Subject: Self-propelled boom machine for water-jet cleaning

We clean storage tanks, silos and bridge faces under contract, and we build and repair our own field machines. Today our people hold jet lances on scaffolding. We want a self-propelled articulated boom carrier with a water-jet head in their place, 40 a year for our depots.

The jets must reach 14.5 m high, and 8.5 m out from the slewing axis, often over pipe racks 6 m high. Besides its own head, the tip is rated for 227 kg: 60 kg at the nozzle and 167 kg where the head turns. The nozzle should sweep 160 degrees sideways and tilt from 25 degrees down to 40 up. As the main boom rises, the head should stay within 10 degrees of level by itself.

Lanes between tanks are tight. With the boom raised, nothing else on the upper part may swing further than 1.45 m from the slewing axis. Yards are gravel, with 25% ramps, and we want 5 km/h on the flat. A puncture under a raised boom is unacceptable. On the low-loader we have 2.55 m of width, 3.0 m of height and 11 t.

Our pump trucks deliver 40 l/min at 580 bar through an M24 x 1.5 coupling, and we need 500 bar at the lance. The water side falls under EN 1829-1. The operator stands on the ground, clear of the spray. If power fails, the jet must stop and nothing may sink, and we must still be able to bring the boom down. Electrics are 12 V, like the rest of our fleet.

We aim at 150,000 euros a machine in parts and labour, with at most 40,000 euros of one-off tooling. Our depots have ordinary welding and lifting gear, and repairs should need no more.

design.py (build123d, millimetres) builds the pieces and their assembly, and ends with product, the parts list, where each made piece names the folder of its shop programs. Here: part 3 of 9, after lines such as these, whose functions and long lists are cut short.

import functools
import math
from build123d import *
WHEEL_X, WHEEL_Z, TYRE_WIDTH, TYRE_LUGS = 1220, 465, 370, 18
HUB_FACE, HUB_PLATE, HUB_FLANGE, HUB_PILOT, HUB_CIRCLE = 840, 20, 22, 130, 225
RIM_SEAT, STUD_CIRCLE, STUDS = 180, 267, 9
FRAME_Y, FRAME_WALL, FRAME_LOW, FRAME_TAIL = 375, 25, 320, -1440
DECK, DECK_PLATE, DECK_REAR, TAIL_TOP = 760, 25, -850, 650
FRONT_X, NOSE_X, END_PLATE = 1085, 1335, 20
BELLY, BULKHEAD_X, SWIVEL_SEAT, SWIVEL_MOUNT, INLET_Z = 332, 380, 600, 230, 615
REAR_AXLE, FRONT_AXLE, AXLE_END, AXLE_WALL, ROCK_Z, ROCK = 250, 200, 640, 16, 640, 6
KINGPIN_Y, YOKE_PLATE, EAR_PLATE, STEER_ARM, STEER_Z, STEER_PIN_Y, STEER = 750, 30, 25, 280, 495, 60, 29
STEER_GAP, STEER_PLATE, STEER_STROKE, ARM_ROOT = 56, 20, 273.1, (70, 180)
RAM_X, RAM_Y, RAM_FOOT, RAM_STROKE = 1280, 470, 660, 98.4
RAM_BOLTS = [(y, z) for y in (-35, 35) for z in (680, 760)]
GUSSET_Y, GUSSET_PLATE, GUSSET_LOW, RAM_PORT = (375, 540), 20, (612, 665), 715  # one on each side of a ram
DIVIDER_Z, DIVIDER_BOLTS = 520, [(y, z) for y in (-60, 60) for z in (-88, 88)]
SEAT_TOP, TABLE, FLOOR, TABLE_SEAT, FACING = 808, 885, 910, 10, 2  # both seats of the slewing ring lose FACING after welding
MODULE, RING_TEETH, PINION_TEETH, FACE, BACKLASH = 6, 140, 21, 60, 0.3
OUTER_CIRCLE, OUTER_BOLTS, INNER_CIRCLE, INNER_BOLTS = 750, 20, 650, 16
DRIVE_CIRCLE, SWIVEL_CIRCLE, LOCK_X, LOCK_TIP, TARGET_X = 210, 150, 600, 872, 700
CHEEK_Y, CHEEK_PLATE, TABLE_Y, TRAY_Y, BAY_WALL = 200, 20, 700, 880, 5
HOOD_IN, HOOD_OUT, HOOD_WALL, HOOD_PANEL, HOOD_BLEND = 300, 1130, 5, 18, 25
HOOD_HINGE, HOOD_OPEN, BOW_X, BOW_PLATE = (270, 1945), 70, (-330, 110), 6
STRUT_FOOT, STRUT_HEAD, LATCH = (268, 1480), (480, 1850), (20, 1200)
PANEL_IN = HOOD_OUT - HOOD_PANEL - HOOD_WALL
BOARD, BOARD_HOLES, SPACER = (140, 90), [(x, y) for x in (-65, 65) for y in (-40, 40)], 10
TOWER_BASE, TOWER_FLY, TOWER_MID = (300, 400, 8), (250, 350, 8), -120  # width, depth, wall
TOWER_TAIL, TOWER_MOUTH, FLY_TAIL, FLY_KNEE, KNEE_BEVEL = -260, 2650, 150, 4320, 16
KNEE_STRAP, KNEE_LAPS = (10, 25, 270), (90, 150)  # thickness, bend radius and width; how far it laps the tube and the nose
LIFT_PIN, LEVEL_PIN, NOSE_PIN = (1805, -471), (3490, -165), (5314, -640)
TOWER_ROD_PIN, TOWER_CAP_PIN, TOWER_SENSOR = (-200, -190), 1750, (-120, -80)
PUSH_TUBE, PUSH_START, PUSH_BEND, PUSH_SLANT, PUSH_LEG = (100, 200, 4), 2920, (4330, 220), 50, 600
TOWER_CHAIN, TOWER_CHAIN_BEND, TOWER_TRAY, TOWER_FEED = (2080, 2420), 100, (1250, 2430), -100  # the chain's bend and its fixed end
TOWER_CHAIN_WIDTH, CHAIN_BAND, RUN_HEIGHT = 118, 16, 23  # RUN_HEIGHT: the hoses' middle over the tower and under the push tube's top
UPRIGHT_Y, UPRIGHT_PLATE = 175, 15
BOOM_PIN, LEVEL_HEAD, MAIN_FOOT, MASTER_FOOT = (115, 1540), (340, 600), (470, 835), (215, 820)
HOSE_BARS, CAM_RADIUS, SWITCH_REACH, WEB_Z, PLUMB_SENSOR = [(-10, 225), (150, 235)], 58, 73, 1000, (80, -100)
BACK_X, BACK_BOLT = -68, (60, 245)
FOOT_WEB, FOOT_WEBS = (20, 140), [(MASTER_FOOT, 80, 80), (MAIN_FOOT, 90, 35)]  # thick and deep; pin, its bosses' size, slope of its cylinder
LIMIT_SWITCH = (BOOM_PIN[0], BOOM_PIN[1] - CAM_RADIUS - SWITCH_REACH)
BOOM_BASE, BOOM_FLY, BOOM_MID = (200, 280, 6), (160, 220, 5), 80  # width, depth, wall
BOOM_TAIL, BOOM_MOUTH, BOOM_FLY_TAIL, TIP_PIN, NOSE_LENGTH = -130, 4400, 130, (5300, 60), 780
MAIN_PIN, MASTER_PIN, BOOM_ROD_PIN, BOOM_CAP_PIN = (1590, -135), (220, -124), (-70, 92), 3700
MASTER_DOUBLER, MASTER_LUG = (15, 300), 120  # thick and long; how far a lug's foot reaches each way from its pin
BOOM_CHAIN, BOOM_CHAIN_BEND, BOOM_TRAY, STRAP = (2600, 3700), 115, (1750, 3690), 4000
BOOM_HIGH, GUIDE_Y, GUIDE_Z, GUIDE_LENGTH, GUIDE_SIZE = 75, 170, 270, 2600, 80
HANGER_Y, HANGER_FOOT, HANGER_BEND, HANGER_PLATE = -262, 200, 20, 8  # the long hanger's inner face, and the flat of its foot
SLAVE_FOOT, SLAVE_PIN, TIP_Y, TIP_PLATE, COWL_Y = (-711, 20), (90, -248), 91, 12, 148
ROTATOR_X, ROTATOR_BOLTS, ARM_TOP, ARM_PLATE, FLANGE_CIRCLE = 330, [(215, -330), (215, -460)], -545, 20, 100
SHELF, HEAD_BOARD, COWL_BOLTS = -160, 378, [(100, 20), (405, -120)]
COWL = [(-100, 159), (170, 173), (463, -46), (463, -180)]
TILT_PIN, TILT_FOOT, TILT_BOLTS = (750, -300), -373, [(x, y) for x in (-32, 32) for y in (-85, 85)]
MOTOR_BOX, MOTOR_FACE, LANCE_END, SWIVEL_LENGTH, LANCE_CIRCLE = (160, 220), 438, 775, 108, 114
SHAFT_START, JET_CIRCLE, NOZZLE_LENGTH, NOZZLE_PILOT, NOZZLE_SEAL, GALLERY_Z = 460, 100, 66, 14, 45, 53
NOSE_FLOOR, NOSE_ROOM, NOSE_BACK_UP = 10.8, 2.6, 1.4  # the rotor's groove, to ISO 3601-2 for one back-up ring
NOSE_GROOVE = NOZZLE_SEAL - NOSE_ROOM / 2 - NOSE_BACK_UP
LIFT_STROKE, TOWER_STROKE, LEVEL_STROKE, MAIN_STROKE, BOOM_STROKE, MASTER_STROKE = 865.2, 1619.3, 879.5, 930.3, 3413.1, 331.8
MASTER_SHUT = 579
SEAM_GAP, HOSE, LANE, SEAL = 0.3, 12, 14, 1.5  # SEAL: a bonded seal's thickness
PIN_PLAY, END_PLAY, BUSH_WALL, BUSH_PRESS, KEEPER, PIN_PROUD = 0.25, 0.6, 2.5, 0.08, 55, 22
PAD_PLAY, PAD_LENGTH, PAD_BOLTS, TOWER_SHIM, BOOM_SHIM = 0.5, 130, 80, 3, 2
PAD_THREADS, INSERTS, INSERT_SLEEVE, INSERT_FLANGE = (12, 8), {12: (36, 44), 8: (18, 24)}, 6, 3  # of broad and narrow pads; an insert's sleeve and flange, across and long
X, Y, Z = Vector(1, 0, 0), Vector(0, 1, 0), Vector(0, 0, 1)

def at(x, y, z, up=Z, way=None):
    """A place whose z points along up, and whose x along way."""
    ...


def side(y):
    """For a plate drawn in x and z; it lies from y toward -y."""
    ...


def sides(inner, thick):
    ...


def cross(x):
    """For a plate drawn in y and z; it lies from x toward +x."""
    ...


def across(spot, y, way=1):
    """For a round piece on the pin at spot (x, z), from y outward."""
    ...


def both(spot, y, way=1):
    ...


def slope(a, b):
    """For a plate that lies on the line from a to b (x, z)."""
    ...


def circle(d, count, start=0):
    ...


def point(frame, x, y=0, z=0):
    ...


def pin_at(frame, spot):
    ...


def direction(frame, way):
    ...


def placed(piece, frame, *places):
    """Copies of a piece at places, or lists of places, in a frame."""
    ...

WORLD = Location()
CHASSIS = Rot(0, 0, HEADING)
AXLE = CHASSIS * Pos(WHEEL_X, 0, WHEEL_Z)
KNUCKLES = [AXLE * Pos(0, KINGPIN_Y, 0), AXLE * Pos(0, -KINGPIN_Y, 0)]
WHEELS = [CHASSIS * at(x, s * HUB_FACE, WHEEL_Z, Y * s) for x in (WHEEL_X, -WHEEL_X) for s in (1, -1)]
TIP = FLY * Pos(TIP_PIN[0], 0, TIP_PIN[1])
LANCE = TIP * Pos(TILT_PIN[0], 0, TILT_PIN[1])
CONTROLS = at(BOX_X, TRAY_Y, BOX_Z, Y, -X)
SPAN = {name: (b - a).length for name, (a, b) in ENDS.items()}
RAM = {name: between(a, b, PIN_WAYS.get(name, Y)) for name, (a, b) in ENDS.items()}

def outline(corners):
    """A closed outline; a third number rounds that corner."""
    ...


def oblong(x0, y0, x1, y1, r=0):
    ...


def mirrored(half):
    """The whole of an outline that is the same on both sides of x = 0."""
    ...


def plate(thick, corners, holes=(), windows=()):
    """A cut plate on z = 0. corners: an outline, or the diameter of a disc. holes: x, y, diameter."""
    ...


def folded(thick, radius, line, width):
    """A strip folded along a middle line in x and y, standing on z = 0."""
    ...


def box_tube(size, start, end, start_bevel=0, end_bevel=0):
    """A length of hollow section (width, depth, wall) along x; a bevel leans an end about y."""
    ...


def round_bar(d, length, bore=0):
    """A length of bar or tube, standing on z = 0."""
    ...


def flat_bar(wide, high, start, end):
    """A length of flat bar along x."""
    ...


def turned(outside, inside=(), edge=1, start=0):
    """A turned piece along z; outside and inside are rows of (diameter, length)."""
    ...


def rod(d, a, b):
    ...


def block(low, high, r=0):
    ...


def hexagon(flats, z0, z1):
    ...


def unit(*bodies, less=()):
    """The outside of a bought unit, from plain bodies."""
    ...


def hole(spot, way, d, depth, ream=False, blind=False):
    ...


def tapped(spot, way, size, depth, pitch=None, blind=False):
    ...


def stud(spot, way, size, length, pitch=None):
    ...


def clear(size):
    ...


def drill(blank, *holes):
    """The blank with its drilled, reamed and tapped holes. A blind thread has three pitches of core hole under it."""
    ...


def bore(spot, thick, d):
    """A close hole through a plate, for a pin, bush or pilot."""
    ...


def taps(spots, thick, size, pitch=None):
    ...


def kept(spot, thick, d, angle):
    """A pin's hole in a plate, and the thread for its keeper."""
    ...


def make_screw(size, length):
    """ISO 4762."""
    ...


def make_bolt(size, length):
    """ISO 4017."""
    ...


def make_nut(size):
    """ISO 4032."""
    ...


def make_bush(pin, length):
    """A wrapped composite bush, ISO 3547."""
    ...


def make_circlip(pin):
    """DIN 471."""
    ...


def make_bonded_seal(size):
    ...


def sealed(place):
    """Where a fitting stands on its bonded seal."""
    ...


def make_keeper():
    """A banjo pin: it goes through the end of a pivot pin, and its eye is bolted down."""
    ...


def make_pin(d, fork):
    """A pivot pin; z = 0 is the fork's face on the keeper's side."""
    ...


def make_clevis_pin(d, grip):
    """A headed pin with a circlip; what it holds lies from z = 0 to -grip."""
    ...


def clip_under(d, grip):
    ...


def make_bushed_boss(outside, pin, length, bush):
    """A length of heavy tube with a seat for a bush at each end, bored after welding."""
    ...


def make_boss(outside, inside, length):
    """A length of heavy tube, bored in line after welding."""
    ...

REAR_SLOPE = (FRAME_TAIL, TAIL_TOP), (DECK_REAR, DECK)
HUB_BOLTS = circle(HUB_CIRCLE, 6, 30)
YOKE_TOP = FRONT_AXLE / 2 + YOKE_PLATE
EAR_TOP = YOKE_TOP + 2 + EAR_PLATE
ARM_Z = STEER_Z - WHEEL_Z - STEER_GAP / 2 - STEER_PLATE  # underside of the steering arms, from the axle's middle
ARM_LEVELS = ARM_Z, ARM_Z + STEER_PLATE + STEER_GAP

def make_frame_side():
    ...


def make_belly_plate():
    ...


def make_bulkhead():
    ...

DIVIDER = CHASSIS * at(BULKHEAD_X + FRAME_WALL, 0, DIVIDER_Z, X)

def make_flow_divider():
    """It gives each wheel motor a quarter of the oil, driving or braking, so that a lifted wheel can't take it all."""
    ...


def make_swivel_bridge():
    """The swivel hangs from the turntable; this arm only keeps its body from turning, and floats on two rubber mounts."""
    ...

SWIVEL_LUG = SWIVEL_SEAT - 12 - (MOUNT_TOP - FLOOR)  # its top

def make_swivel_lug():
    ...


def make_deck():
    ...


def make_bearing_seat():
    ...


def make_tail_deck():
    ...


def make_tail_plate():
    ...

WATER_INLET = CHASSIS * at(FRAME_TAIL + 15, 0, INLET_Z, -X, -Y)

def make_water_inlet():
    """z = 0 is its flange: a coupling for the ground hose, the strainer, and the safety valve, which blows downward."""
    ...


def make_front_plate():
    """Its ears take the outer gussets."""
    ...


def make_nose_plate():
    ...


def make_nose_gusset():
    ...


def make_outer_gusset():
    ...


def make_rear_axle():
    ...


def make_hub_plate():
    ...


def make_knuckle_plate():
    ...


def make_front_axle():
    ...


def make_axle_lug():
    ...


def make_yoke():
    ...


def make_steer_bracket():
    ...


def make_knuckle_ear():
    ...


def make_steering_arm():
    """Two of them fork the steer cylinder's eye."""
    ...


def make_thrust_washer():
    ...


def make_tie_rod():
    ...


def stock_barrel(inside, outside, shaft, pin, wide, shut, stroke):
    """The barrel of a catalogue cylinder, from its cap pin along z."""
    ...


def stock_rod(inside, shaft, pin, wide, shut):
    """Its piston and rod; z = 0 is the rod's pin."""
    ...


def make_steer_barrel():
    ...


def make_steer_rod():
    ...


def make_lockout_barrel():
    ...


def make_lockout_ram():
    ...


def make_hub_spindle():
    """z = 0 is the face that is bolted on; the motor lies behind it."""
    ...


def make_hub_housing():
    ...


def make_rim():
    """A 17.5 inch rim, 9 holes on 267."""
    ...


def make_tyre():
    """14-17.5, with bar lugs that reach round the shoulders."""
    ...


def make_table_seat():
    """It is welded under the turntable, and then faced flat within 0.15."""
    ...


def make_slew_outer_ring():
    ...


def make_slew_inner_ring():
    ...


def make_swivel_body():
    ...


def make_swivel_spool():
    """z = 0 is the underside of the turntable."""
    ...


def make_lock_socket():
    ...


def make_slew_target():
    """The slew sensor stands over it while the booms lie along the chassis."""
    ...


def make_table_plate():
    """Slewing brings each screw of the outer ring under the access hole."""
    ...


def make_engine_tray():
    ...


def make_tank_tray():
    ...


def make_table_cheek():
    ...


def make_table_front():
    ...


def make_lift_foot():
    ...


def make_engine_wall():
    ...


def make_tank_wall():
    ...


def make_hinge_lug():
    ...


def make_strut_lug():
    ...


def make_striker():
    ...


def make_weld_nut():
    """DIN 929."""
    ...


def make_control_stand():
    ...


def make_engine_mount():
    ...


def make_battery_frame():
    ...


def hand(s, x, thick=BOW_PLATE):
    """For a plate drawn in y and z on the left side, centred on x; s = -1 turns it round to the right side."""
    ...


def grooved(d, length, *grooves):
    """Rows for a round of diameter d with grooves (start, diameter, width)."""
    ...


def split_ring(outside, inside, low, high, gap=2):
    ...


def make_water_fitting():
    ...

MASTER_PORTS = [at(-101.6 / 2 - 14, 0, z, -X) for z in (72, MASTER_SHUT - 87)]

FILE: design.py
def make_master_barrel():
    barrel = stock_barrel(88.9, 101.6, 38.1, 30, 40, MASTER_SHUT - 2, MASTER_STROKE + 4)
    bosses = [rod(32, p.position, p.position + X * 18) for p in MASTER_PORTS]
    return drill(unit(barrel, *bosses), *[tapped(p.position, X, 20, 14, 1.5) for p in MASTER_PORTS])


def make_master_rod():
    return stock_rod(88.9, 38.1, 30, 40, MASTER_SHUT - 2)


# ================================ Telescopes ================================
def pad_places(size, x, spread, thick=(0, 0)):
    """Where wear pads lie round a section at x: two broad ones, then four narrow ones; z points outward."""
    wide, deep = size[0] / 2 + thick[1], size[1] / 2 + thick[0]
    return [at(x, 0, s * deep, Z * s) for s in (1, -1)], [at(x, s * wide, z, Y * s) for s in (1, -1) for z in (-spread, spread)]


def pad_thick(base, fly, shim):
    return [(base[k] - 2 * base[2] - fly[k]) / 2 - PAD_PLAY - shim for k in (1, 0)]


def pad_bolts(size, x, spread, kind, inset=0):
    """The bolts of the broad pads (kind 0) or the narrow ones (1)."""
    return [p * Pos(u, 0, -inset) for p in pad_places(size, x, spread)[kind] for u in (-PAD_BOLTS / 2, PAD_BOLTS / 2)]


def pad_holes(size, x, spread):
    return [hole(p.position, -direction(p, Z), clear(thread), size[2]) for kind, thread in enumerate(PAD_THREADS) for p in pad_bolts(size, x, spread, kind)]


def inward(places):
    return [p * Rot(180, 0, 0) for p in places]


@functools.cache
def make_insert(thread):
    """Its sleeve stands on the shim, so the bolt clamps steel on steel, and its flange holds the pad down.
    Two M12 at 55 kN grip with 16 kN against a broad pad's drag of 13 kN, which presses the nylon with 19 MPa."""
    sleeve, flange = INSERTS[thread]
    return drill(turned([(sleeve + BUSH_PRESS, INSERT_SLEEVE), (flange, INSERT_FLANGE)], edge=0.5), *taps([(0, 0)], INSERT_SLEEVE + INSERT_FLANGE, thread))


def wear_pad(wide, thick, thread):
    """It slides on its +z face, under which the inserts are sunk."""
    bar, (sleeve, flange) = flat_bar(wide, thick, -PAD_LENGTH / 2, PAD_LENGTH / 2), INSERTS[thread]
    with BuildPart() as pad:
        add(bar)
        with Locations(*[(x, 0, thick / 2) for x in (-PAD_BOLTS / 2, PAD_BOLTS / 2)]):
            CounterBoreHole(sleeve / 2, flange / 2 + 0.1, thick - INSERT_SLEEVE)
    pad.part.stock, pad.part.seats = bar.stock, [(flange + 0.2, thick - INSERT_SLEEVE), (sleeve, thick)]
    return pad.part


def shim(wide, thick, thread):
    return plate(thick, oblong(-PAD_LENGTH / 2, -wide / 2, PAD_LENGTH / 2, wide / 2, 3), [(x, 0, clear(thread)) for x in (-PAD_BOLTS / 2, PAD_BOLTS / 2)])


def through(size, spot, mid, d):
    """The hole for a boss of diameter d, through both walls."""
    return hole((spot[0], -size[0] / 2, spot[1] - mid), Y, d + 0.2, size[0])


def collar(size, wide):
    a, b = (size[0] + SEAM_GAP) / 2, (size[1] + SEAM_GAP) / 2
    return plate(12, oblong(-a - wide, -b - wide, a + wide, b + wide, wide + 8), windows=[oblong(-a, -b, a, b, 2 * size[2])])


def chain_tray(start, end, wide, lip=72):
    """The lower run of a cable chain lies in it."""
    return folded(4, 4, [(-wide, 2), (lip, 2), (lip, 40)], end - start)


# ---- Tower ----
TOWER_PADS, TOWER_PAD_WIDTHS, TOWER_SPREAD = pad_thick(TOWER_BASE, TOWER_FLY, TOWER_SHIM), (250, 50), 130  # the broad pads reach out to the side walls
MOUTH_PAD, TAIL_PAD = TOWER_MOUTH - 90, FLY_TAIL + TOWER_STROKE + 75
TOWER_CAP = (TOWER_CAP_PIN + TOWER_STROKE, TOWER_ROD_PIN[1])
KNEE = [(FLY_KNEE - s * TOWER_FLY[1] / 2 * math.tan(math.radians(KNEE_BEVEL)), TOWER_MID + s * TOWER_FLY[1] / 2) for s in (1, -1)]
NOSE_TOP, NOSE_BOTTOM = [(4860, -330), (5410, -610)], [KNEE[1], (5345, -735)]
SENSOR_BOLTS = [(TOWER_SENSOR[0] + x, TOWER_SENSOR[1]) for x in (-30, 30)]
PUSH_Y, TOWER_TOP = TOWER_FLY[0] / 2 + PUSH_TUBE[0] / 2, TOWER_MID + TOWER_BASE[1] / 2
PUSH_KNEE = Pos(PUSH_BEND[0], PUSH_Y, PUSH_BEND[1]) * Rot(0, PUSH_SLANT, 0)
PUSH_BOLTS = [(x, -PUSH_TUBE[1] / 2 - 90) for x in (320, 390)]  # along and across the push tube's leg


def make_tower_base():
    return drill(box_tube(TOWER_BASE, TOWER_TAIL, TOWER_MOUTH), through(TOWER_BASE, (0, 0), TOWER_MID, 100), through(TOWER_BASE, TOWER_ROD_PIN, TOWER_MID, 70), *pad_holes(TOWER_BASE, MOUTH_PAD, TOWER_SPREAD),
                 *[hole((x, TOWER_BASE[0] / 2, z - TOWER_MID), -Y, clear(8), TOWER_BASE[2]) for x, z in SENSOR_BOLTS])


def make_tower_sensor():
    """It reads the tower's angle, and by a draw wire how far the fly is out."""
    return drill(unit(block((-50, -50, 0), (50, 50, 50), 5)), *[tapped((x - TOWER_SENSOR[0], 0, 0), Z, 8, 16) for x, _ in SENSOR_BOLTS])


def make_tower_collar():
    return collar(TOWER_BASE, 18)


def make_lift_cheek():
    x, z = LIFT_PIN
    return drill(plate(15, [(x - 190, -60, 30), (x + 150, -60, 30), (x + 150, -310, 60), (x + 55, z - 76, 60), (x - 70, z - 76, 60), (x - 190, -320, 60)]), *kept(LIFT_PIN, 15, 60, 90))


def make_tower_tray():
    """Its lip stands close to the chain, so that both go down into the counterweight's slot."""
    return chain_tray(*TOWER_TRAY, 85, TOWER_CHAIN_WIDTH / 2 + 3)


def make_tower_fly():
    tube = box_tube(TOWER_FLY, FLY_TAIL + TOWER_STROKE, FLY_KNEE, end_bevel=-KNEE_BEVEL)
    return drill(tube, through(TOWER_FLY, LEVEL_PIN, TOWER_MID, 100), through(TOWER_FLY, TOWER_CAP, TOWER_MID, 70), *pad_holes(TOWER_FLY, TAIL_PAD, TOWER_SPREAD))


def make_nose_side():
    blank = plate(10, [KNEE[0], KNEE[1], (*NOSE_BOTTOM[1], 60), (*NOSE_TOP[1], 60), (*NOSE_TOP[0], 400)], [(*NOSE_PIN, 100 + SEAM_GAP)])
    return drill(blank, *taps([(spot.X, spot.Z) for spot in (pin_at(PUSH_KNEE, bolt) for bolt in PUSH_BOLTS)], 10, 12))


def make_nose_bottom():
    """It is butt welded to the tube's floor from inside, in the V that their two ends leave."""
    half = TOWER_FLY[0] / 2 - 10
    return plate(10, oblong(0, -half, 960, half))


def make_knee_strap():
    """From the inner corner of the knee. Welded all round, it backs the butt seam and carries the pull of the nose's floor into the tube's floor and walls."""
    (thick, radius, width), (back, ahead) = KNEE_STRAP, KNEE_LAPS
    end = (Vector(NOSE_BOTTOM[1]) - Vector(NOSE_BOTTOM[0])).normalized() * ahead
    x, z = -thick / 2 * math.tan(math.radians(end.get_angle(X) / 2)), -thick / 2
    return folded(thick, radius, [(-back, z), (x, z), (x + end.X, z + end.Y)], width)


def make_nose_top():
    half = TOWER_FLY[0] / 2 - 10
    return plate(10, oblong(90, -half, 440, half))


def make_push_tube():
    return box_tube(PUSH_TUBE, PUSH_START, PUSH_BEND[0], end_bevel=PUSH_SLANT / 2)


def make_push_leg():
    return box_tube(PUSH_TUBE, 0, PUSH_LEG, start_bevel=-PUSH_SLANT / 2)


def make_push_bracket():
    (x0, z), (x1, _) = PUSH_BOLTS
    return plate(10, [(x0 - 60, -PUSH_TUBE[1] / 2), (x0 - 30, z - 30, 25), (x1 + 30, z - 30, 25), (x1 + 60, -PUSH_TUBE[1] / 2)], [(x, z, clear(12)) for x, z in PUSH_BOLTS])


def make_tower_broad_pad():
    return wear_pad(TOWER_PAD_WIDTHS[0], TOWER_PADS[0], PAD_THREADS[0])


def make_tower_narrow_pad():
    return wear_pad(TOWER_PAD_WIDTHS[1], TOWER_PADS[1], PAD_THREADS[1])


def make_tower_broad_shim():
    return shim(TOWER_PAD_WIDTHS[0], TOWER_SHIM, PAD_THREADS[0])


def make_tower_narrow_shim():
    return shim(TOWER_PAD_WIDTHS[1], TOWER_SHIM, PAD_THREADS[1])


# ---- Upright ----
UPRIGHT_PINS = [((0, 0), 60, 90), (LEVEL_HEAD, 60, 180), (BOOM_PIN, 60, -90), (MAIN_FOOT, 50, 135), (MASTER_FOOT, 30, 180)]  # spot, size, way of its keeper
SWITCH_BOLTS = [(LIMIT_SWITCH[0], LIMIT_SWITCH[1] + z) for z in (-25, 25)]


def make_upright_side():
    corners = [(-78, -70, 50), (62, -70, 60), (265, 190, 200), (390, 355, 200), (545, 720, 150), (550, 880, 120), (345, 1250, 200), (385, 1470, 60), (185, 1615, 70), (40, 1615, 60), (30, 1425, 60), (-78, 1335, 30)]
    blank = plate(UPRIGHT_PLATE, corners)
    return drill(blank, *[h for spot, d, angle in UPRIGHT_PINS for h in kept(spot, UPRIGHT_PLATE, d, angle)],
                 *[hole((x, z, UPRIGHT_PLATE), -Z, clear(10), UPRIGHT_PLATE) for x, z in HOSE_BARS], *taps(SWITCH_BOLTS, UPRIGHT_PLATE, 5))


def make_upright_back():
    return plate(10, oblong(-UPRIGHT_Y, 130, UPRIGHT_Y, 1325), [(*BACK_BOLT, clear(10))])


def make_cable_clip():
    """A rubber-lined P-clip, DIN 3016; the trim valve's lead hangs in a loop from it."""
    return unit(block((-12, -12, 0), (26, 12, 2)), rod(14, (24, -12, 7.5), (24, 12, 7.5)), less=[rod(6.2, (24, -12, 7.5), (24, 12, 7.5)), rod(clear(10), (0, 0, 0), (0, 0, 2))])


def make_upright_web():
    x, y = PLUMB_SENSOR
    return drill(plate(10, oblong(-58, -UPRIGHT_Y, 110, UPRIGHT_Y), windows=[oblong(-35, -150, 50, 150, 30)]), *taps([(x, y + v) for v in (-40, 40)], 10, 6))


def make_foot_web():
    """It lies behind the two bosses of a cylinder's foot pin, in the line of its thrust, and ties them to both sides, so that they can't tilt. The notch clears the eye."""
    thick, deep = FOOT_WEB
    return plate(thick, mirrored([(37, -12, 6), (37, 0), (UPRIGHT_Y, 0), (UPRIGHT_Y, -deep)]))


def foot_web_place(spot, boss, angle):
    return Pos(spot[0], 0, spot[1]) * Rot(0, 90 - angle, 0) * at(-FOOT_WEB[0] / 2, 0, -boss / 2, X)


def make_hose_bar():
    length = 2 * UPRIGHT_Y - 0.4
    return drill(round_bar(22, length), tapped((0, 0, 0), Z, 10, 20, blind=True), tapped((0, 0, length), -Z, 10, 20, blind=True))


def make_limit_switch():
    return unit(block((-20, -36, 0), (20, 36, 20), 2), rod(15, (0, 34, 10), (0, 52, 10)), less=[rod(10, (0, 32, 10), (0, 52, 10)), *[rod(clear(5), (0, y, 0), (0, y, 20)) for y in (-25, 25)]])


def make_switch_plunger():
    return unit(rod(9.9, (0, 37, 10), (0, SWITCH_REACH - 8, 10)), rod(14, (0, SWITCH_REACH - 7, 6), (0, SWITCH_REACH - 7, 14)))


def make_switch_cam():
    """Its lobe presses a limit switch while the main boom is level or lower."""
    with BuildPart() as cam:
        with BuildSketch():
            Circle(CAM_RADIUS)
            with PolarLocations(CAM_RADIUS + 4 - 30, 1, -77):
                Circle(30)
            Circle(45.1, mode=Mode.SUBTRACT)
        extrude(amount=10)
    return cam.part


# ---- Main boom ----
BOOM_PADS, BOOM_PAD_WIDTHS, BOOM_SPREAD = pad_thick(BOOM_BASE, BOOM_FLY, BOOM_SHIM), (170, 40), 72  # the broad pads reach out to the side walls
BOOM_MOUTH_PAD, BOOM_TAIL_PAD = BOOM_MOUTH - 90, BOOM_FLY_TAIL + 75
BOOM_UNDER, FLY_END = BOOM_MID - BOOM_BASE[1] / 2, TIP_PIN[0] - NOSE_LENGTH
GUIDE_END = FLY_END + 40
BOOM_TRAY_Z = GUIDE_Z - 2 * BOOM_CHAIN_BEND - 18
HOSE_CLAMP, CLAMP_BOLTS, CLAMP_RISE, CLAMP_HEIGHT = across((-160, 60), -BOOM_FLY[0] / 2 - 10, -1) * Rot(0, 0, -30), (-16.5, 16.5), 34, 50  # from the tip pin


def make_boom_base():
    return drill(box_tube(BOOM_BASE, BOOM_TAIL, BOOM_MOUTH), through(BOOM_BASE, (0, 0), BOOM_MID, 90), through(BOOM_BASE, BOOM_ROD_PIN, BOOM_MID, 70), *pad_holes(BOOM_BASE, BOOM_MOUTH_PAD, BOOM_SPREAD))


def make_boom_collar():
    return collar(BOOM_BASE, 8)


def make_boom_doubler():
    return plate(8, oblong(1250, -78, 2060, 78, 30))


def make_master_doubler():
    """As wide as the tube and welded all round, it carries the master cylinder's force at the relief pressure into the side walls."""
    (thick, length), half = MASTER_DOUBLER, BOOM_BASE[0] / 2
    return plate(thick, oblong(-length / 2, -half, length / 2, half, 20))


def boom_lug(spot, thick, pin, top, back, ahead):
    x, z = spot
    return drill(plate(thick, [(x - back, top), (x - pin, z - pin, pin * 0.9), (x + KEEPER + 20, z - pin, pin * 0.9), (x + ahead, top)]), *kept(spot, thick, pin, 0))


def make_main_lug():
    return boom_lug(MAIN_PIN, 20, 50, BOOM_UNDER - 8, 60, 170)


def make_master_lug():
    return boom_lug(MASTER_PIN, 15, 30, BOOM_UNDER - MASTER_DOUBLER[0], MASTER_LUG, MASTER_LUG)


def make_boom_tray():
    return chain_tray(*BOOM_TRAY, GUIDE_Y - BOOM_BASE[0] / 2)


HANGER_NECK = (40, 110)


def hanger_blank(neck=0):
    """The long hanger's eye, with so much of its straight neck."""
    a, b = HANGER_NECK
    corners = [(a, 0), (-25, -60), (-25, -140), (-55, -170, 20), (-55, -320, 40), (55, -320, 40), (55, -170, 20), (10, -140), (10, -75), (b, 0)]
    return plate(HANGER_PLATE, corners + ([(b, neck), (a, neck)] if neck else []), windows=[oblong(-30, -295, 30, -195, 25)])

def make_long_hanger():
    """The two hangers are eyes for a tool's own feed hose, and hang empty. This one's bent foot holds it out to the side, where it passes the tower and its cheek as the booms are stowed."""
    a, b = HANGER_NECK
    with BuildPart() as hanger:
        add(hanger_blank())
        revolve(hanger.faces().sort_by(Axis.Y)[-1], Axis((0, 0, -HANGER_BEND), -X), 90)
        with BuildSketch(Plane.XY.offset(-HANGER_BEND)):
            add(outline(oblong(a, HANGER_BEND, b, HANGER_BEND + HANGER_PLATE)))
        extrude(amount=-HANGER_FOOT)
    return hanger.part


def make_short_hanger():
    return plate(8, [(-30, 0), (-55, -50, 20), (-55, -175, 40), (55, -175, 40), (55, -50, 20), (30, 0)], windows=[oblong(-30, -150, 30, -65, 25)])


def make_boom_fly():
    return drill(box_tube(BOOM_FLY, BOOM_FLY_TAIL, FLY_END), through(BOOM_FLY, (BOOM_CAP_PIN, BOOM_ROD_PIN[1]), BOOM_MID, 60), *pad_holes(BOOM_FLY, BOOM_TAIL_PAD, BOOM_SPREAD))


def make_tip_side():
    """From the tip pin."""
    back = -NOSE_LENGTH - 95
    return drill(plate(10, [(back, -78, 20), (-120, -78, 200), (58, -58, 55), (58, 50, 55), (-260, 130, 200), (back, 130, 20)], [(0, 0, 70 + SEAM_GAP)]), *kept(SLAVE_FOOT, 10, 30, 180),
                 *taps([(spot.X, spot.Z) for spot in (point(HOSE_CLAMP, 0, y) for y in CLAMP_BOLTS)], 10, 10))


def make_hose_clamp():
    """DIN 3015-2 on a spacer. It holds the water hose between the sweep of the tail box and that of the cowl, and aims it at the tip pin."""
    return unit(block((-15, -28, 0), (15, 28, CLAMP_HEIGHT)), less=[rod(13.2, (-15, 0, CLAMP_RISE), (15, 0, CLAMP_RISE)), *[rod(clear(10), (0, y, 0), (0, y, CLAMP_HEIGHT)) for y in CLAMP_BOLTS]])


def make_tip_top():
    return plate(6, oblong(-NOSE_LENGTH, -BOOM_FLY[0] / 2, -290, BOOM_FLY[0] / 2), windows=[oblong(-690, -30, -500, 74, 20)])  # hose way


def make_guide_tube():
    return box_tube((GUIDE_SIZE, GUIDE_SIZE, 3), GUIDE_END - GUIDE_LENGTH, GUIDE_END)


def make_guide_block():
    return plate(GUIDE_Y - GUIDE_SIZE / 2 - BOOM_FLY[0] / 2 - 10, oblong(GUIDE_END - 125, 136, GUIDE_END - 10, GUIDE_Z + 20, 5))


def make_boom_broad_pad():
    return wear_pad(BOOM_PAD_WIDTHS[0], BOOM_PADS[0], PAD_THREADS[0])


def make_boom_narrow_pad():
    return wear_pad(BOOM_PAD_WIDTHS[1], BOOM_PADS[1], PAD_THREADS[1])


def make_boom_broad_shim():
    return shim(BOOM_PAD_WIDTHS[0], BOOM_SHIM, PAD_THREADS[0])


def make_boom_narrow_shim():
    return shim(BOOM_PAD_WIDTHS[1], BOOM_SHIM, PAD_THREADS[1])


# ================================ Head ================================
TAIL_BOX = (-TIP_Y - TIP_PLATE - 95, -295)  # y and z of its middle
DUMP_BOLTS, MANIFOLD_X, MANIFOLD_BOLTS, DUMP_INLET = (-130, -10), 250, [(222, -45), (222, 45)], (40, 62, 51)
COVER_BOLTS, COVER_GLANDS = [(x, y) for x in (-58, 58) for y in (-60, 0, 60)], [(-10, 52), (-26, -42), (-26, 8), (26, -42)]  # from the board's middle
COVER_HEIGHT, COVER_FLANGE, GASKET, SQUEEZED = 55, 6, 2, 1.6
COVER = TIP * Pos(HEAD_BOARD, 0, SHELF + SQUEEZED)
ROTATOR_PORT_Z, ROTATOR_VALVE_Z, ROTATOR_PAD = -400, -440, (18, 80)  # half a port pad's width, and its face from the axis
ROTATOR_PORTS, ROTATOR_VALVES = (both((ROTATOR_X, z), ROTATOR_PAD[1]) for z in (ROTATOR_PORT_Z, ROTATOR_VALVE_Z))
TILT_VALVES = [at(-48, y, -56, -X) for y in (-78, -38)]
FLANGE_BOLTS = circle(FLANGE_CIRCLE, 6)
SWIVEL_PORT, SWIVEL_BOSS, SHAFT_END = LANCE_END + SWIVEL_LENGTH / 2 + 10, 50, LANCE_END - 6
NOZZLE_START = LANCE_END + SWIVEL_LENGTH + 2
SPINDLE = LANCE * at(0, 0, 0, X)  # z along the lance, y upward


def make_tip_cheek():
    corners = [(-60, 60, 55), (130, 60, 40), (450, -100, 20), (450, -190, 15), (255, -250, 40), (255, -500, 35), (160, -500, 35), (-60, -380, 40)]
    return drill(plate(TIP_PLATE, corners, [(x, z, clear(16)) for x, z in ROTATOR_BOLTS]), *kept((0, 0), TIP_PLATE, 40, -90), *kept(SLAVE_PIN, TIP_PLATE, 30, 90))


def make_shelf():
    spots = [(HEAD_BOARD + v, u) for u, v in BOARD_HOLES]
    return drill(plate(10, oblong(195, -TIP_Y, 448, TIP_Y), [(x, y, clear(8)) for x, y in MANIFOLD_BOLTS]), *taps(spots, 10, 3), *taps([(HEAD_BOARD + x, y) for x, y in COVER_BOLTS], 10, 5))


def make_cowl_post():
    length = COWL_Y - TIP_Y - TIP_PLATE
    return drill(round_bar(22, length), tapped((0, 0, length), -Z, 8, 16, blind=True))


def make_cowl_roof():
    return folded(2, 20, COWL, 2 * COWL_Y)


def make_cowl_side():
    corners = [(x + u, z + v, *r) for (x, z), (u, v, *r) in zip(COWL, ((0, 3), (1, 3, 24), (3, 1, 24), (3, 0)))]
    return plate(2, [*corners, (400, -260, 20), (60, -260, 15), (45, -50, 40)], [(x, z, clear(8)) for x, z in COWL_BOLTS])


def make_tail_box():
    return drill(box_tube((190, 190, 4), -520, 40), *[hole((x, 0, -95), Z, clear(8), 4) for x in DUMP_BOLTS], hole((sum(DUMP_BOLTS) / 2, 0, -95), Z, 30, 4))


def make_tail_cap():
    return plate(4, oblong(-95, -95, 95, 95, 8))


def make_dump_valve():
    """The water comes in at the front, and the lance's hose hangs from its underside. Without current it lets the water out through the spout."""
    body = unit(block((-150, -35, 0), (10, 80, 80), 3), rod(50, (-70, 0, 78), (-70, 0, 160)), rod(26, (0, *DUMP_INLET[1:]), DUMP_INLET),
                rod(26, (0, 0, 51), (70, 0, 51)), rod(22, (56, 0, 51), (56, 0, 0)), rod(24, (-70, 0, -18), (-70, 0, 0)), less=[rod(16, (56, 0, 0), (56, 0, 45))])
    return drill(body, *[tapped((x, 0, 0), Z, 8, 20) for x in DUMP_BOLTS])


def make_manifold():
    """Four coils on top, and at the front the two relief cartridges of the trim section."""
    coils = [rod(36, (x, y, 48), (x, y, 125)) for x in (-24, 24) for y in (-25, 25)]
    body = unit(block((-45, -75, 0), (45, 75, 50), 2), *coils, *[rod(22, (40, y, 28), (60, y, 28)) for y in (-30, 30)])
    return drill(body, *[tapped((x - MANIFOLD_X, y, 0), Z, 8, 20) for x, y in MANIFOLD_BOLTS])


def cover_flange(thick):
    a, b = BOARD[1] / 2 + 2, BOARD[0] / 2 + 2
    return plate(thick, oblong(-a - 18, -b - 9, a + 18, b + 9, 6), [(x, y, clear(5)) for x, y in COVER_BOLTS], [oblong(-a, -b, a, b)])


def make_board_cover():
    """With its gasket and glands it shuts the board in to IP66; paint closes its pores."""
    with BuildPart() as cover:
        Box(BOARD[1] + 10, BOARD[0] + 10, COVER_HEIGHT, align=(Align.CENTER, Align.CENTER, Align.MIN))
        Box(BOARD[1] + 4, BOARD[0] + 4, COVER_HEIGHT - 3, align=(Align.CENTER, Align.CENTER, Align.MIN), mode=Mode.SUBTRACT)
        add(cover_flange(COVER_FLANGE))
        with Locations(*[(x, y, COVER_HEIGHT) for x, y in COVER_GLANDS]):
            Hole(20.5 / 2, 4)
    return cover.part


def make_cover_gasket():
    return cover_flange(GASKET)


def valve_heads(places):
    """The counterbalance cartridges that a rotary actuator is bought with, one for each way."""
    return [place * hexagon(22, 0, 20) for place in places]


def make_rotator_housing():
    half, face = ROTATOR_PAD
    pads = block((ROTATOR_X - half, -face, ROTATOR_VALVE_Z - half), (ROTATOR_X + half, face, ROTATOR_PORT_Z + half))
    lugs = [unit(rod(50, (x, -TIP_Y + 0.2, z), (x, TIP_Y - 0.2, z)), block((x, -45, z - 22), (ROTATOR_X - 50, 45, z + 22))) for x, z in ROTATOR_BOLTS]
    body = unit(rod(150, (ROTATOR_X, 0, ARM_TOP + 24), (ROTATOR_X, 0, -200)), *lugs, pads, *valve_heads(ROTATOR_VALVES), less=[rod(80.1, (ROTATOR_X, 0, ARM_TOP), (ROTATOR_X, 0, -225))])
    return drill(body, *[tapped((x, s * (TIP_Y - 0.2), z), -Y * s, 16, 35) for x, z in ROTATOR_BOLTS for s in (1, -1)], *[tapped(p.position, -direction(p, Z), 14, 14, 1.5) for p in ROTATOR_PORTS])


def output_shaft(length):
    """The shaft of a rotary actuator; z = 0 is the face of its flange."""
    return drill(turned([(130, 23), (80, length - 23)]), *[tapped((x, y, 0), Z, 10, 20) for x, y in FLANGE_BOLTS])


def make_rotator_shaft():
    return output_shaft(-ARM_TOP - 225.5)


def make_support_arm():
    corners = [(ROTATOR_X - 72, -72, 70), (TILT_PIN[0] + 62, -72, 15), (TILT_PIN[0] + 62, 72, 15), (ROTATOR_X - 72, 72, 70)]
    return drill(plate(ARM_PLATE, corners), *[hole((ROTATOR_X + x, y, ARM_PLATE), -Z, clear(10), ARM_PLATE) for x, y in FLANGE_BOLTS])


def make_pedestal():
    return box_tube((120, 100, 5), ARM_TOP, TILT_FOOT - 12)


def make_pedestal_top():
    return plate(12, oblong(-56, -102, 56, 102, 10), [(x, y, clear(10)) for x, y in TILT_BOLTS])


GUARD_RADIUS, GUARD_TURN, GUARD_WIDTH, GUARD_THICK = 148, 120, 120, 5


def make_guard():
    """A hoop over the tilt actuator; its axis is the origin."""
    with BuildPart() as guard:
        with BuildSketch():
            with BuildLine():
                Line((-GUARD_RADIUS, ARM_TOP - TILT_PIN[1]), (-GUARD_RADIUS, 0))
                CenterArc((0, 0), GUARD_RADIUS, 180, -GUARD_TURN)
            trace(line_width=GUARD_THICK)
        extrude(amount=GUARD_WIDTH, dir=Z)
    return guard.part


def make_tilt_housing():
    low = TILT_FOOT - TILT_PIN[1]
    body = unit(rod(124, (0, -110, 0), (0, 86, 0)), block((-48, -100, low), (48, 86, -40)), block((-48, 80, low), (48, 100, low + 7)), *valve_heads(TILT_VALVES), less=[rod(80.1, (0, -85, 0), (0, 86, 0))])
    return drill(body, *[tapped((x, y, low), Z, 10, 14) for x, y in TILT_BOLTS])


def make_tilt_shaft():
    return output_shaft(MOTOR_BOX[1] / 2 + 84.5)


def make_lance_arm():
    corners = [(-68, -68, 66), (MOTOR_BOX[0], -95), (MOTOR_BOX[0] + 140, -95, 15), (MOTOR_BOX[0] + 140, 95, 15), (MOTOR_BOX[0], 95), (-68, 68, 66)]
    return drill(plate(12, corners), *[hole((x, y, 12), -Z, clear(10), 12) for x, y in FLANGE_BOLTS])


def make_motor_box():
    start, size = MOTOR_BOX
    return drill(box_tube((size, size, 4), start, MOTOR_FACE), tapped((MOTOR_FACE - 35, 0, size / 2), -Z, 12, 4, 1))


def make_motor_plate():
    half = MOTOR_BOX[1] / 2
    return drill(plate(12, oblong(-half, -half, half, half, 8)), bore((0, 0), 12, 82.5), *taps([(-53, 0), (53, 0)], 12, 12))  # SAE A flange


def make_lance_tube():
    return drill(round_bar(139.7, LANCE_END - 15 - MOTOR_FACE - 12, 131.7), hole((0, 69.85, SHAFT_START + 18 - MOTOR_FACE - 12), -Y, 20, 6))


def make_lance_flange():
    return drill(plate(15, 140), bore((0, 0), 15, 70), *taps(circle(LANCE_CIRCLE, 4, 45), 15, 8))


def make_spin_motor():
    """z = 0 is its flange, SAE A."""
    body = unit(rod(84, (0, 0, -150), (0, 0, -10)), block((-66, -42, -16), (66, 42, 0)), rod(82.4, (0, 0, 0), (0, 0, 8)), block((-30, -62, -110), (30, -30, -40)))
    return unit(body, less=[rod(30.1, (0, 0, -60), (0, 0, 8)), *[rod(clear(12), (x, 0, -16), (x, 0, 0)) for x in (-53, 53)]])


def make_spin_shaft():
    """Shaft 25, with a flat for the set screw."""
    return unit(turned([(30, 75), (24.96, 42)], start=-59.5), less=[block((-13, 11, 25), (13, 13, 60))])


def make_nozzle_shaft():
    """A dry drive shaft, with a socket for the motor and one for the swivel's rotor."""
    length = SHAFT_END - SHAFT_START
    return drill(turned([(45, length)], [(25, 40), (0, length - 80), (25, 40)]), *[tapped((0, 22.5, z), -Y, 8, 11.5) for z in (18, length - 18)])


def make_swivel_housing():
    """The fixed part of the rotary union; z = 0 is its flange."""
    port = SWIVEL_PORT - LANCE_END
    body = turned([(69.9, 5), (140, 15), (90, SWIVEL_LENGTH - 15)], grooved(40.1, SWIVEL_LENGTH + 5, (port - 1, 48, 12)), start=-5)
    return drill(unit(body, rod(30, (0, -35, port), (0, -SWIVEL_BOSS, port))), *[hole((x, y, 15), -Z, clear(8), 15) for x, y in circle(LANCE_CIRCLE, 4, 45)],
                 tapped((0, -SWIVEL_BOSS, port), Y, 14, 14, 1.5), hole((0, -SWIVEL_BOSS, port), Y, 8, 30))


def make_swivel_rotor():
    """Drive stub 25 with a flat; at the outlet a pilot with a groove for a set screw, M24 x 1.5, and a nose with an O-ring and its back-up ring. z = 0 is its shoulder."""
    back, port = LANCE_END - 5 - NOZZLE_START, SWIVEL_PORT - NOZZLE_START
    rows = [(24.96, 39), (40, -back), *grooved(28, NOZZLE_PILOT, (2.5, 24, 9)), (22, 18), *grooved(13.95, NOZZLE_SEAL - NOZZLE_PILOT - 14, (NOSE_GROOVE - NOZZLE_PILOT - 18, NOSE_FLOOR, NOSE_ROOM + NOSE_BACK_UP))]
    body = unit(turned(rows, edge=0.5, start=back - 39), less=[block((-13, 11, back - 40), (13, 13, back - 5))])
    return drill(body, stud((0, 0, NOZZLE_PILOT), Z, 24, 18, 1.5), hole((0, 20, port), -Y, 6, 40), hole((0, 0, NOZZLE_SEAL + 4), -Z, 6, NOZZLE_SEAL + 7 - port))


def make_nose_back_up_ring():
    """It shuts the gap behind the O-ring."""
    return split_ring(14, NOSE_FLOOR, 0, NOSE_BACK_UP, 0.1)


def make_nozzle_head():
    """It screws onto the rotor, the way that the motor turns it, and a set screw locks it. Sealed on 14 mm, 580 bar pulls on the thread with 9 kN. A cross gallery leads to two jets."""
    blank = turned([(60, 30), (140, NOZZLE_LENGTH - 30)], [(28.05, NOZZLE_PILOT), (0, NOZZLE_LENGTH - NOZZLE_PILOT)], edge=0.5)
    return drill(blank, tapped((0, 0, NOZZLE_PILOT), Z, 24, 19, 1.5, blind=True), hole((0, 0, NOZZLE_PILOT), Z, 14, GALLERY_Z + 1 - NOZZLE_PILOT, ream=True, blind=True), tapped((0, 30, 7), -Y, 8, 17),
                 *[h for s in (1, -1) for h in (hole((70 * s, 0, GALLERY_Z), -X * s, 6, 66), tapped((70 * s, 0, GALLERY_Z), -X * s, 8, 11, 1, blind=True),
                                                tapped((JET_CIRCLE / 2 * s, 0, NOZZLE_LENGTH), -Z, 10, 10, 1, blind=True))])


def make_taper_plug():
    """DIN 906."""
    return drill(unit(rod(8, (0, 0, -8), (0, 0, 0))), stud((0, 0, 0), -Z, 8, 8, 1), hole((0, 0, 0), -Z, 4, 4))


def make_jet():
    return drill(hexagon(14, 0, 12), stud((0, 0, 0), -Z, 10, 10, 1), hole((0, 0, 12), -Z, 1.2, 22))


def make_receiver():
    return drill(turned([(40, 8), (24, 90), (50, 80), (12, 70)], edge=2), stud((0, 0, 0), -Z, 12, 10, 1))


# ================================ Assembly ================================
if __name__ == "__main__":
    assembly = Compound(children=[
        CHASSIS * Pos(0, 0, BELLY) * make_belly_plate(),  # Belly plate-1
        *placed(make_bulkhead(), CHASSIS, cross(BULKHEAD_X), cross(-BULKHEAD_X - FRAME_WALL)),  # Bulkhead
        *placed(make_swivel_lug(), CHASSIS, [Rot(0, 0, a) * Pos(0, 0, SWIVEL_LUG - 15) for a in (0, 180)]),  # Swivel lug
        *placed(make_frame_side(), CHASSIS, sides(FRAME_Y, FRAME_WALL)),  # Frame side
        CHASSIS * Pos(-WHEEL_X, 0, WHEEL_Z) * Rot(0, 0, 90) * make_rear_axle(),  # Rear axle-1
        CHASSIS * cross(FRAME_TAIL + 15) * make_tail_plate(),  # Tail plate-1
        CHASSIS * cross(FRONT_X) * make_front_plate(),  # Front plate-1
        *placed(make_nose_gusset(), CHASSIS, sides(GUSSET_Y[0], GUSSET_PLATE)),  # Nose gusset
        *placed(make_outer_gusset(), CHASSIS, sides(GUSSET_Y[1], GUSSET_PLATE)),  # Outer gusset
        CHASSIS * cross(NOSE_X) * make_nose_plate(),  # Nose plate-1
        CHASSIS * Pos(0, 0, DECK) * make_deck(),  # Deck-1
        CHASSIS * slope(*REAR_SLOPE) * make_tail_deck(),  # Tail deck-1
        CHASSIS * Pos(0, 0, DECK + DECK_PLATE) * make_bearing_seat(),  # Bearing seat-1
        CHASSIS * Pos(LOCK_X, 0, DECK + DECK_PLATE) * make_lock_socket(),  # Lock socket-1
        CHASSIS * Pos(TARGET_X, 0, DECK + DECK_PLATE) * make_slew_target(),  # Slew target-1
        *placed(make_hub_plate(), WORLD, [wheel * Pos(0, 0, -HUB_PLATE) for wheel in WHEELS[2:]]),  # Hub plate
        AXLE * Rot(0, 0, 90) * make_front_axle(),  # Front axle-1
        *placed(make_axle_lug(), AXLE, cross(-70), cross(50)),  # Axle lug
        AXLE * at(-114, 0, ROCK_Z - WHEEL_Z, X) * make_bushed_boss(100, 60, 228, 60),  # Boss 100x65x228-1
        *placed(make_yoke(), AXLE, [Rot(0, 0, a) * Pos(0, KINGPIN_Y, z) for a in (0, 180) for z in (FRONT_AXLE / 2, -YOKE_TOP)]),  # Yoke
        *placed(make_steer_bracket(), AXLE, [Pos(0, 0, z) for z in ARM_LEVELS]),  # Steer bracket
        *placed(make_bush(60, 60), AXLE, [at(s * 114, 0, ROCK_Z - WHEEL_Z, -X * s) for s in (1, -1)]),  # Bush 60x60
        *placed(make_bush(40, 30), AXLE, [Pos(0, y, z) for y in (KINGPIN_Y, -KINGPIN_Y) for z in (FRONT_AXLE / 2, -YOKE_TOP)]),  # Bush 40x30
        CHASSIS * at(NOSE_X + END_PLATE, 0, ROCK_Z, X, Z) * make_pin(60, 270),  # Pin 60x270-1
        CHASSIS * at(NOSE_X + END_PLATE, 0, ROCK_Z, X, Z) * make_keeper(),  # Keeper-1
        CHASSIS * at(NOSE_X + END_PLATE, 0, ROCK_Z, X, Z) * Pos(KEEPER, 0, 10) * make_bolt(10, 20),  # Bolt M10x20-1
        WHEELS[0] * Pos(0, 0, -HUB_PLATE) * make_knuckle_plate(),  # Knuckle plate-1
        *placed(make_knuckle_ear(), KNUCKLES[0], Pos(0, 0, YOKE_TOP + 2), Pos(0, 0, -EAR_TOP)),  # Knuckle ear
        *placed(make_steering_arm(), KNUCKLES[0], [Pos(0, 0, z) for z in ARM_LEVELS]),  # Steering arm
        KNUCKLES[0] * Pos(STEER_ARM, 0, ARM_Z - 20) * make_boss(56, 30, 20),  # Boss 56x30x20-1
        *placed(make_thrust_washer(), KNUCKLES[0], Pos(0, 0, YOKE_TOP + 0.1), Pos(0, 0, -YOKE_TOP - 1.9)),  # Thrust washer
        *placed(make_clevis_pin(40, 57), KNUCKLES[0], Pos(0, 0, EAR_TOP), at(0, 0, -EAR_TOP, -Z)),  # Clevis pin 40x57
        *placed(make_circlip(40), KNUCKLES[0], Pos(0, 0, EAR_TOP) * clip_under(40, 57), at(0, 0, -EAR_TOP, -Z) * clip_under(40, 57)),  # Circlip 40
        WHEELS[1] * Pos(0, 0, -HUB_PLATE) * make_knuckle_plate(),  # Knuckle plate-2
        *placed(make_knuckle_ear(), KNUCKLES[1] * Rot(180, 0, 0), Pos(0, 0, YOKE_TOP + 2), Pos(0, 0, -EAR_TOP)),  # Knuckle ear
        *placed(make_steering_arm(), KNUCKLES[1] * Rot(180, 0, 0), [Pos(0, 0, -z - STEER_PLATE) for z in ARM_LEVELS]),  # Steering arm
        KNUCKLES[1] * Pos(STEER_ARM, 0, ARM_Z - 20) * make_boss(56, 30, 20),  # Boss 56x30x20-2
        *placed(make_thrust_washer(), KNUCKLES[1] * Rot(180, 0, 0), Pos(0, 0, YOKE_TOP + 0.1), Pos(0, 0, -YOKE_TOP - 1.9)),  # Thrust washer
        *placed(make_clevis_pin(40, 57), KNUCKLES[1] * Rot(180, 0, 0), Pos(0, 0, EAR_TOP), at(0, 0, -EAR_TOP, -Z)),  # Clevis pin 40x57
        *placed(make_circlip(40), KNUCKLES[1] * Rot(180, 0, 0), Pos(0, 0, EAR_TOP) * clip_under(40, 57), at(0, 0, -EAR_TOP, -Z) * clip_under(40, 57)),  # Circlip 40
        AXLE * Pos(STEER_ARM, 0, ARM_Z - 40.5) * Rot(0, 0, 90) * make_tie_rod(),  # Tie rod-1
        RAM["left steer"] * make_steer_barrel(),  # Steer barrel-1
        RAM["left steer"] * Pos(0, 0, SPAN["left steer"]) * make_steer_rod(),  # Steer rod-1
        AXLE * Pos(STEER_ARM, STEER_PIN_Y, ARM_LEVELS[1] + STEER_PLATE) * make_clevis_pin(30, 96),  # Clevis pin 30x96-1
        AXLE * Pos(STEER_ARM, STEER_PIN_Y, ARM_LEVELS[1] + STEER_PLATE) * clip_under(30, 96) * make_circlip(30),  # Circlip 30-1
        KNUCKLES[0] * Pos(STEER_ARM, 0, ARM_LEVELS[1] + STEER_PLATE) * make_clevis_pin(30, 156.5),  # Clevis pin 30x156.5-1
        KNUCKLES[0] * Pos(STEER_ARM, 0, ARM_LEVELS[1] + STEER_PLATE) * clip_under(30, 156.5) * make_circlip(30),  # Circlip 30-2
        CHASSIS * Pos(RAM_X, RAM_Y, 0) * make_lockout_barrel(),  # Lockout barrel-1
        CHASSIS * Pos(RAM_X, RAM_Y, WHEEL_Z + YOKE_TOP) * make_lockout_ram(),  # Lockout ram-1
        RAM["right steer"] * make_steer_barrel(),  # Steer barrel-2
        RAM["right steer"] * Pos(0, 0, SPAN["right steer"]) * make_steer_rod(),  # Steer rod-2
        AXLE * Pos(STEER_ARM, -STEER_PIN_Y, ARM_LEVELS[1] + STEER_PLATE) * make_clevis_pin(30, 96),  # Clevis pin 30x96-2
        AXLE * Pos(STEER_ARM, -STEER_PIN_Y, ARM_LEVELS[1] + STEER_PLATE) * clip_under(30, 96) * make_circlip(30),  # Circlip 30-3
        KNUCKLES[1] * Pos(STEER_ARM, 0, ARM_LEVELS[1] + STEER_PLATE) * make_clevis_pin(30, 156.5),  # Clevis pin 30x156.5-2
        KNUCKLES[1] * Pos(STEER_ARM, 0, ARM_LEVELS[1] + STEER_PLATE) * clip_under(30, 156.5) * make_circlip(30),  # Circlip 30-4
        CHASSIS * Pos(RAM_X, -RAM_Y, 0) * make_lockout_barrel(),  # Lockout barrel-2
        CHASSIS * Pos(RAM_X, -RAM_Y, WHEEL_Z + YOKE_TOP) * make_lockout_ram(),  # Lockout ram-2
        *placed(make_bolt(16, 40), CHASSIS, [at(NOSE_X + END_PLATE, s * RAM_Y + y, z, X) for s in (1, -1) for y, z in RAM_BOLTS]),  # Bolt M16x40
        WHEELS[0] * make_hub_spindle(),  # Hub spindle-1
        WHEELS[0] * make_hub_housing(),  # Hub housing-1
        *placed(make_screw(16, 40), WHEELS[0], [Pos(x, y, HUB_FLANGE) for x, y in HUB_BOLTS]),  # Screw M16x40
        WHEELS[0] * make_rim(),  # Rim-1
        WHEELS[0] * make_tyre(),  # Tyre-1
        *placed(make_nut(16), WHEELS[0], [Pos(x, y, RIM_SEAT + 12) for x, y in circle(STUD_CIRCLE, STUDS)]),  # Nut M16
        WHEELS[1] * make_hub_spindle(),  # Hub spindle-2
        WHEELS[1] * make_hub_housing(),  # Hub housing-2
        *placed(make_screw(16, 40), WHEELS[1], [Pos(x, y, HUB_FLANGE) for x, y in HUB_BOLTS]),  # Screw M16x40
        WHEELS[1] * make_rim(),  # Rim-2
        WHEELS[1] * make_tyre(),  # Tyre-2
        *placed(make_nut(16), WHEELS[1], [Pos(x, y, RIM_SEAT + 12) for x, y in circle(STUD_CIRCLE, STUDS)]),  # Nut M16
        WHEELS[2] * make_hub_spindle(),  # Hub spindle-3
        WHEELS[2] * make_hub_housing(),  # Hub housing-3
        *placed(make_screw(16, 40), WHEELS[2], [Pos(x, y, HUB_FLANGE) for x, y in HUB_BOLTS]),  # Screw M16x40
        WHEELS[2] * make_rim(),  # Rim-3
        WHEELS[2] * make_tyre(),  # Tyre-3
        *placed(make_nut(16), WHEELS[2], [Pos(x, y, RIM_SEAT + 12) for x, y in circle(STUD_CIRCLE, STUDS)]),  # Nut M16
        WHEELS[3] * make_hub_spindle(),  # Hub spindle-4
        WHEELS[3] * make_hub_housing(),  # Hub housing-4
        *placed(make_screw(16, 40), WHEELS[3], [Pos(x, y, HUB_FLANGE) for x, y in HUB_BOLTS]),  # Screw M16x40
        WHEELS[3] * make_rim(),  # Rim-4
        WHEELS[3] * make_tyre(),  # Tyre-4
        *placed(make_nut(16), WHEELS[3], [Pos(x, y, RIM_SEAT + 12) for x, y in circle(STUD_CIRCLE, STUDS)]),  # Nut M16
        *placed(make_engine_mount(), CHASSIS, [Pos(s * SWIVEL_MOUNT, 0, SWIVEL_LUG) for s in (1, -1)]),  # Swivel mount
        CHASSIS * Pos(0, 0, SWIVEL_SEAT - 12) * make_swivel_bridge(),  # Swivel bridge-1
        *placed(make_nut(12), CHASSIS, [Pos(s * SWIVEL_MOUNT, 0, SWIVEL_SEAT) for s in (1, -1)]),  # Nut M12
        CHASSIS * Pos(0, 0, SWIVEL_SEAT) * make_swivel_body(),  # Swivel body-1
        Pos(0, 0, TABLE) * make_swivel_spool(),  # Swivel spool-1
        *placed(make_bolt(10, 30), CHASSIS, [at(x, y, SWIVEL_SEAT - 12, -Z) for x, y in circle(100, 4, 45)]),  # Bolt M10x30
        CHASSIS * at(0, 0, SWIVEL_SEAT, -Z) * make_bonded_seal(14),  # Bonded seal-1
        CHASSIS * sealed(at(0, 0, SWIVEL_SEAT, -Z)) * make_water_fitting(),  # Water fitting-1
        WATER_INLET * make_water_inlet(),  # Water inlet-1
        *placed(make_bolt(10, 30), WATER_INLET, [Pos(x, 0, 10) for x in (-45, 45)]),  # Bolt M10x30
        DIVIDER * make_flow_divider(),  # Flow divider-1
        *placed(make_bolt(10, 30), DIVIDER, [Pos(x, y, 10) for x, y in DIVIDER_BOLTS]),  # Bolt M10x30
        CHASSIS * Pos(0, 0, SEAT_TOP) * make_slew_outer_ring(),  # Slew outer ring-1
        Pos(0, 0, SEAT_TOP) * make_slew_inner_ring(),  # Slew inner ring-1
        *placed(make_screw(16, 65), CHASSIS, [Pos(x, y, SEAT_TOP + FACE - 17) for x, y in circle(OUTER_CIRCLE, OUTER_BOLTS)]),  # Screw M16x65
        Pos(0, 0, TABLE) * make_table_plate(),  # Table plate-1
        at(0, 0, TABLE, -Z) * make_table_seat(),  # Table seat-1
        *placed(make_lift_foot(), WORLD, sides(41, 25)),  # Lift foot
        *placed(make_table_cheek(), WORLD, sides(CHEEK_Y, CHEEK_PLATE)),  # Table cheek
        cross(930) * make_table_front(),  # Table front-1
        Pos(0, 0, FLOOR - 12) * make_engine_tray(),  # Engine tray-1
        Pos(0, 0, FLOOR - 12) * make_tank_tray(),  # Tank tray-1
        Pos(0, 0, FLOOR) * make_battery_frame(),  # Battery frame-1
        side(BAY_WALL - HOOD_IN) * make_engine_wall(),  # Engine wall-1
        side(HOOD_IN) * make_tank_wall(),  # Tank wall-1
        *placed(make_hinge_lug(), WORLD, [hand(s, x) for s in (1, -1) for x in (BOW_X[0] - 6.5, BOW_X[1] + 6.5)]),  # Hinge lug
        *placed(make_strut_lug(), WORLD, [hand(s, BOW_X[1]) for s in (1, -1)]),  # Strut lug
        *placed(make_striker(), WORLD, [hand(s, LATCH[0], 40) for s in (1, -1)]),  # Striker
        *placed(make_weld_nut(), WORLD, both(LATCH, PANEL_IN - 5.2, -1)),  # Weld nut
        CONTROLS * Pos(0, 0, -5) * make_control_stand(),  # Control stand-1
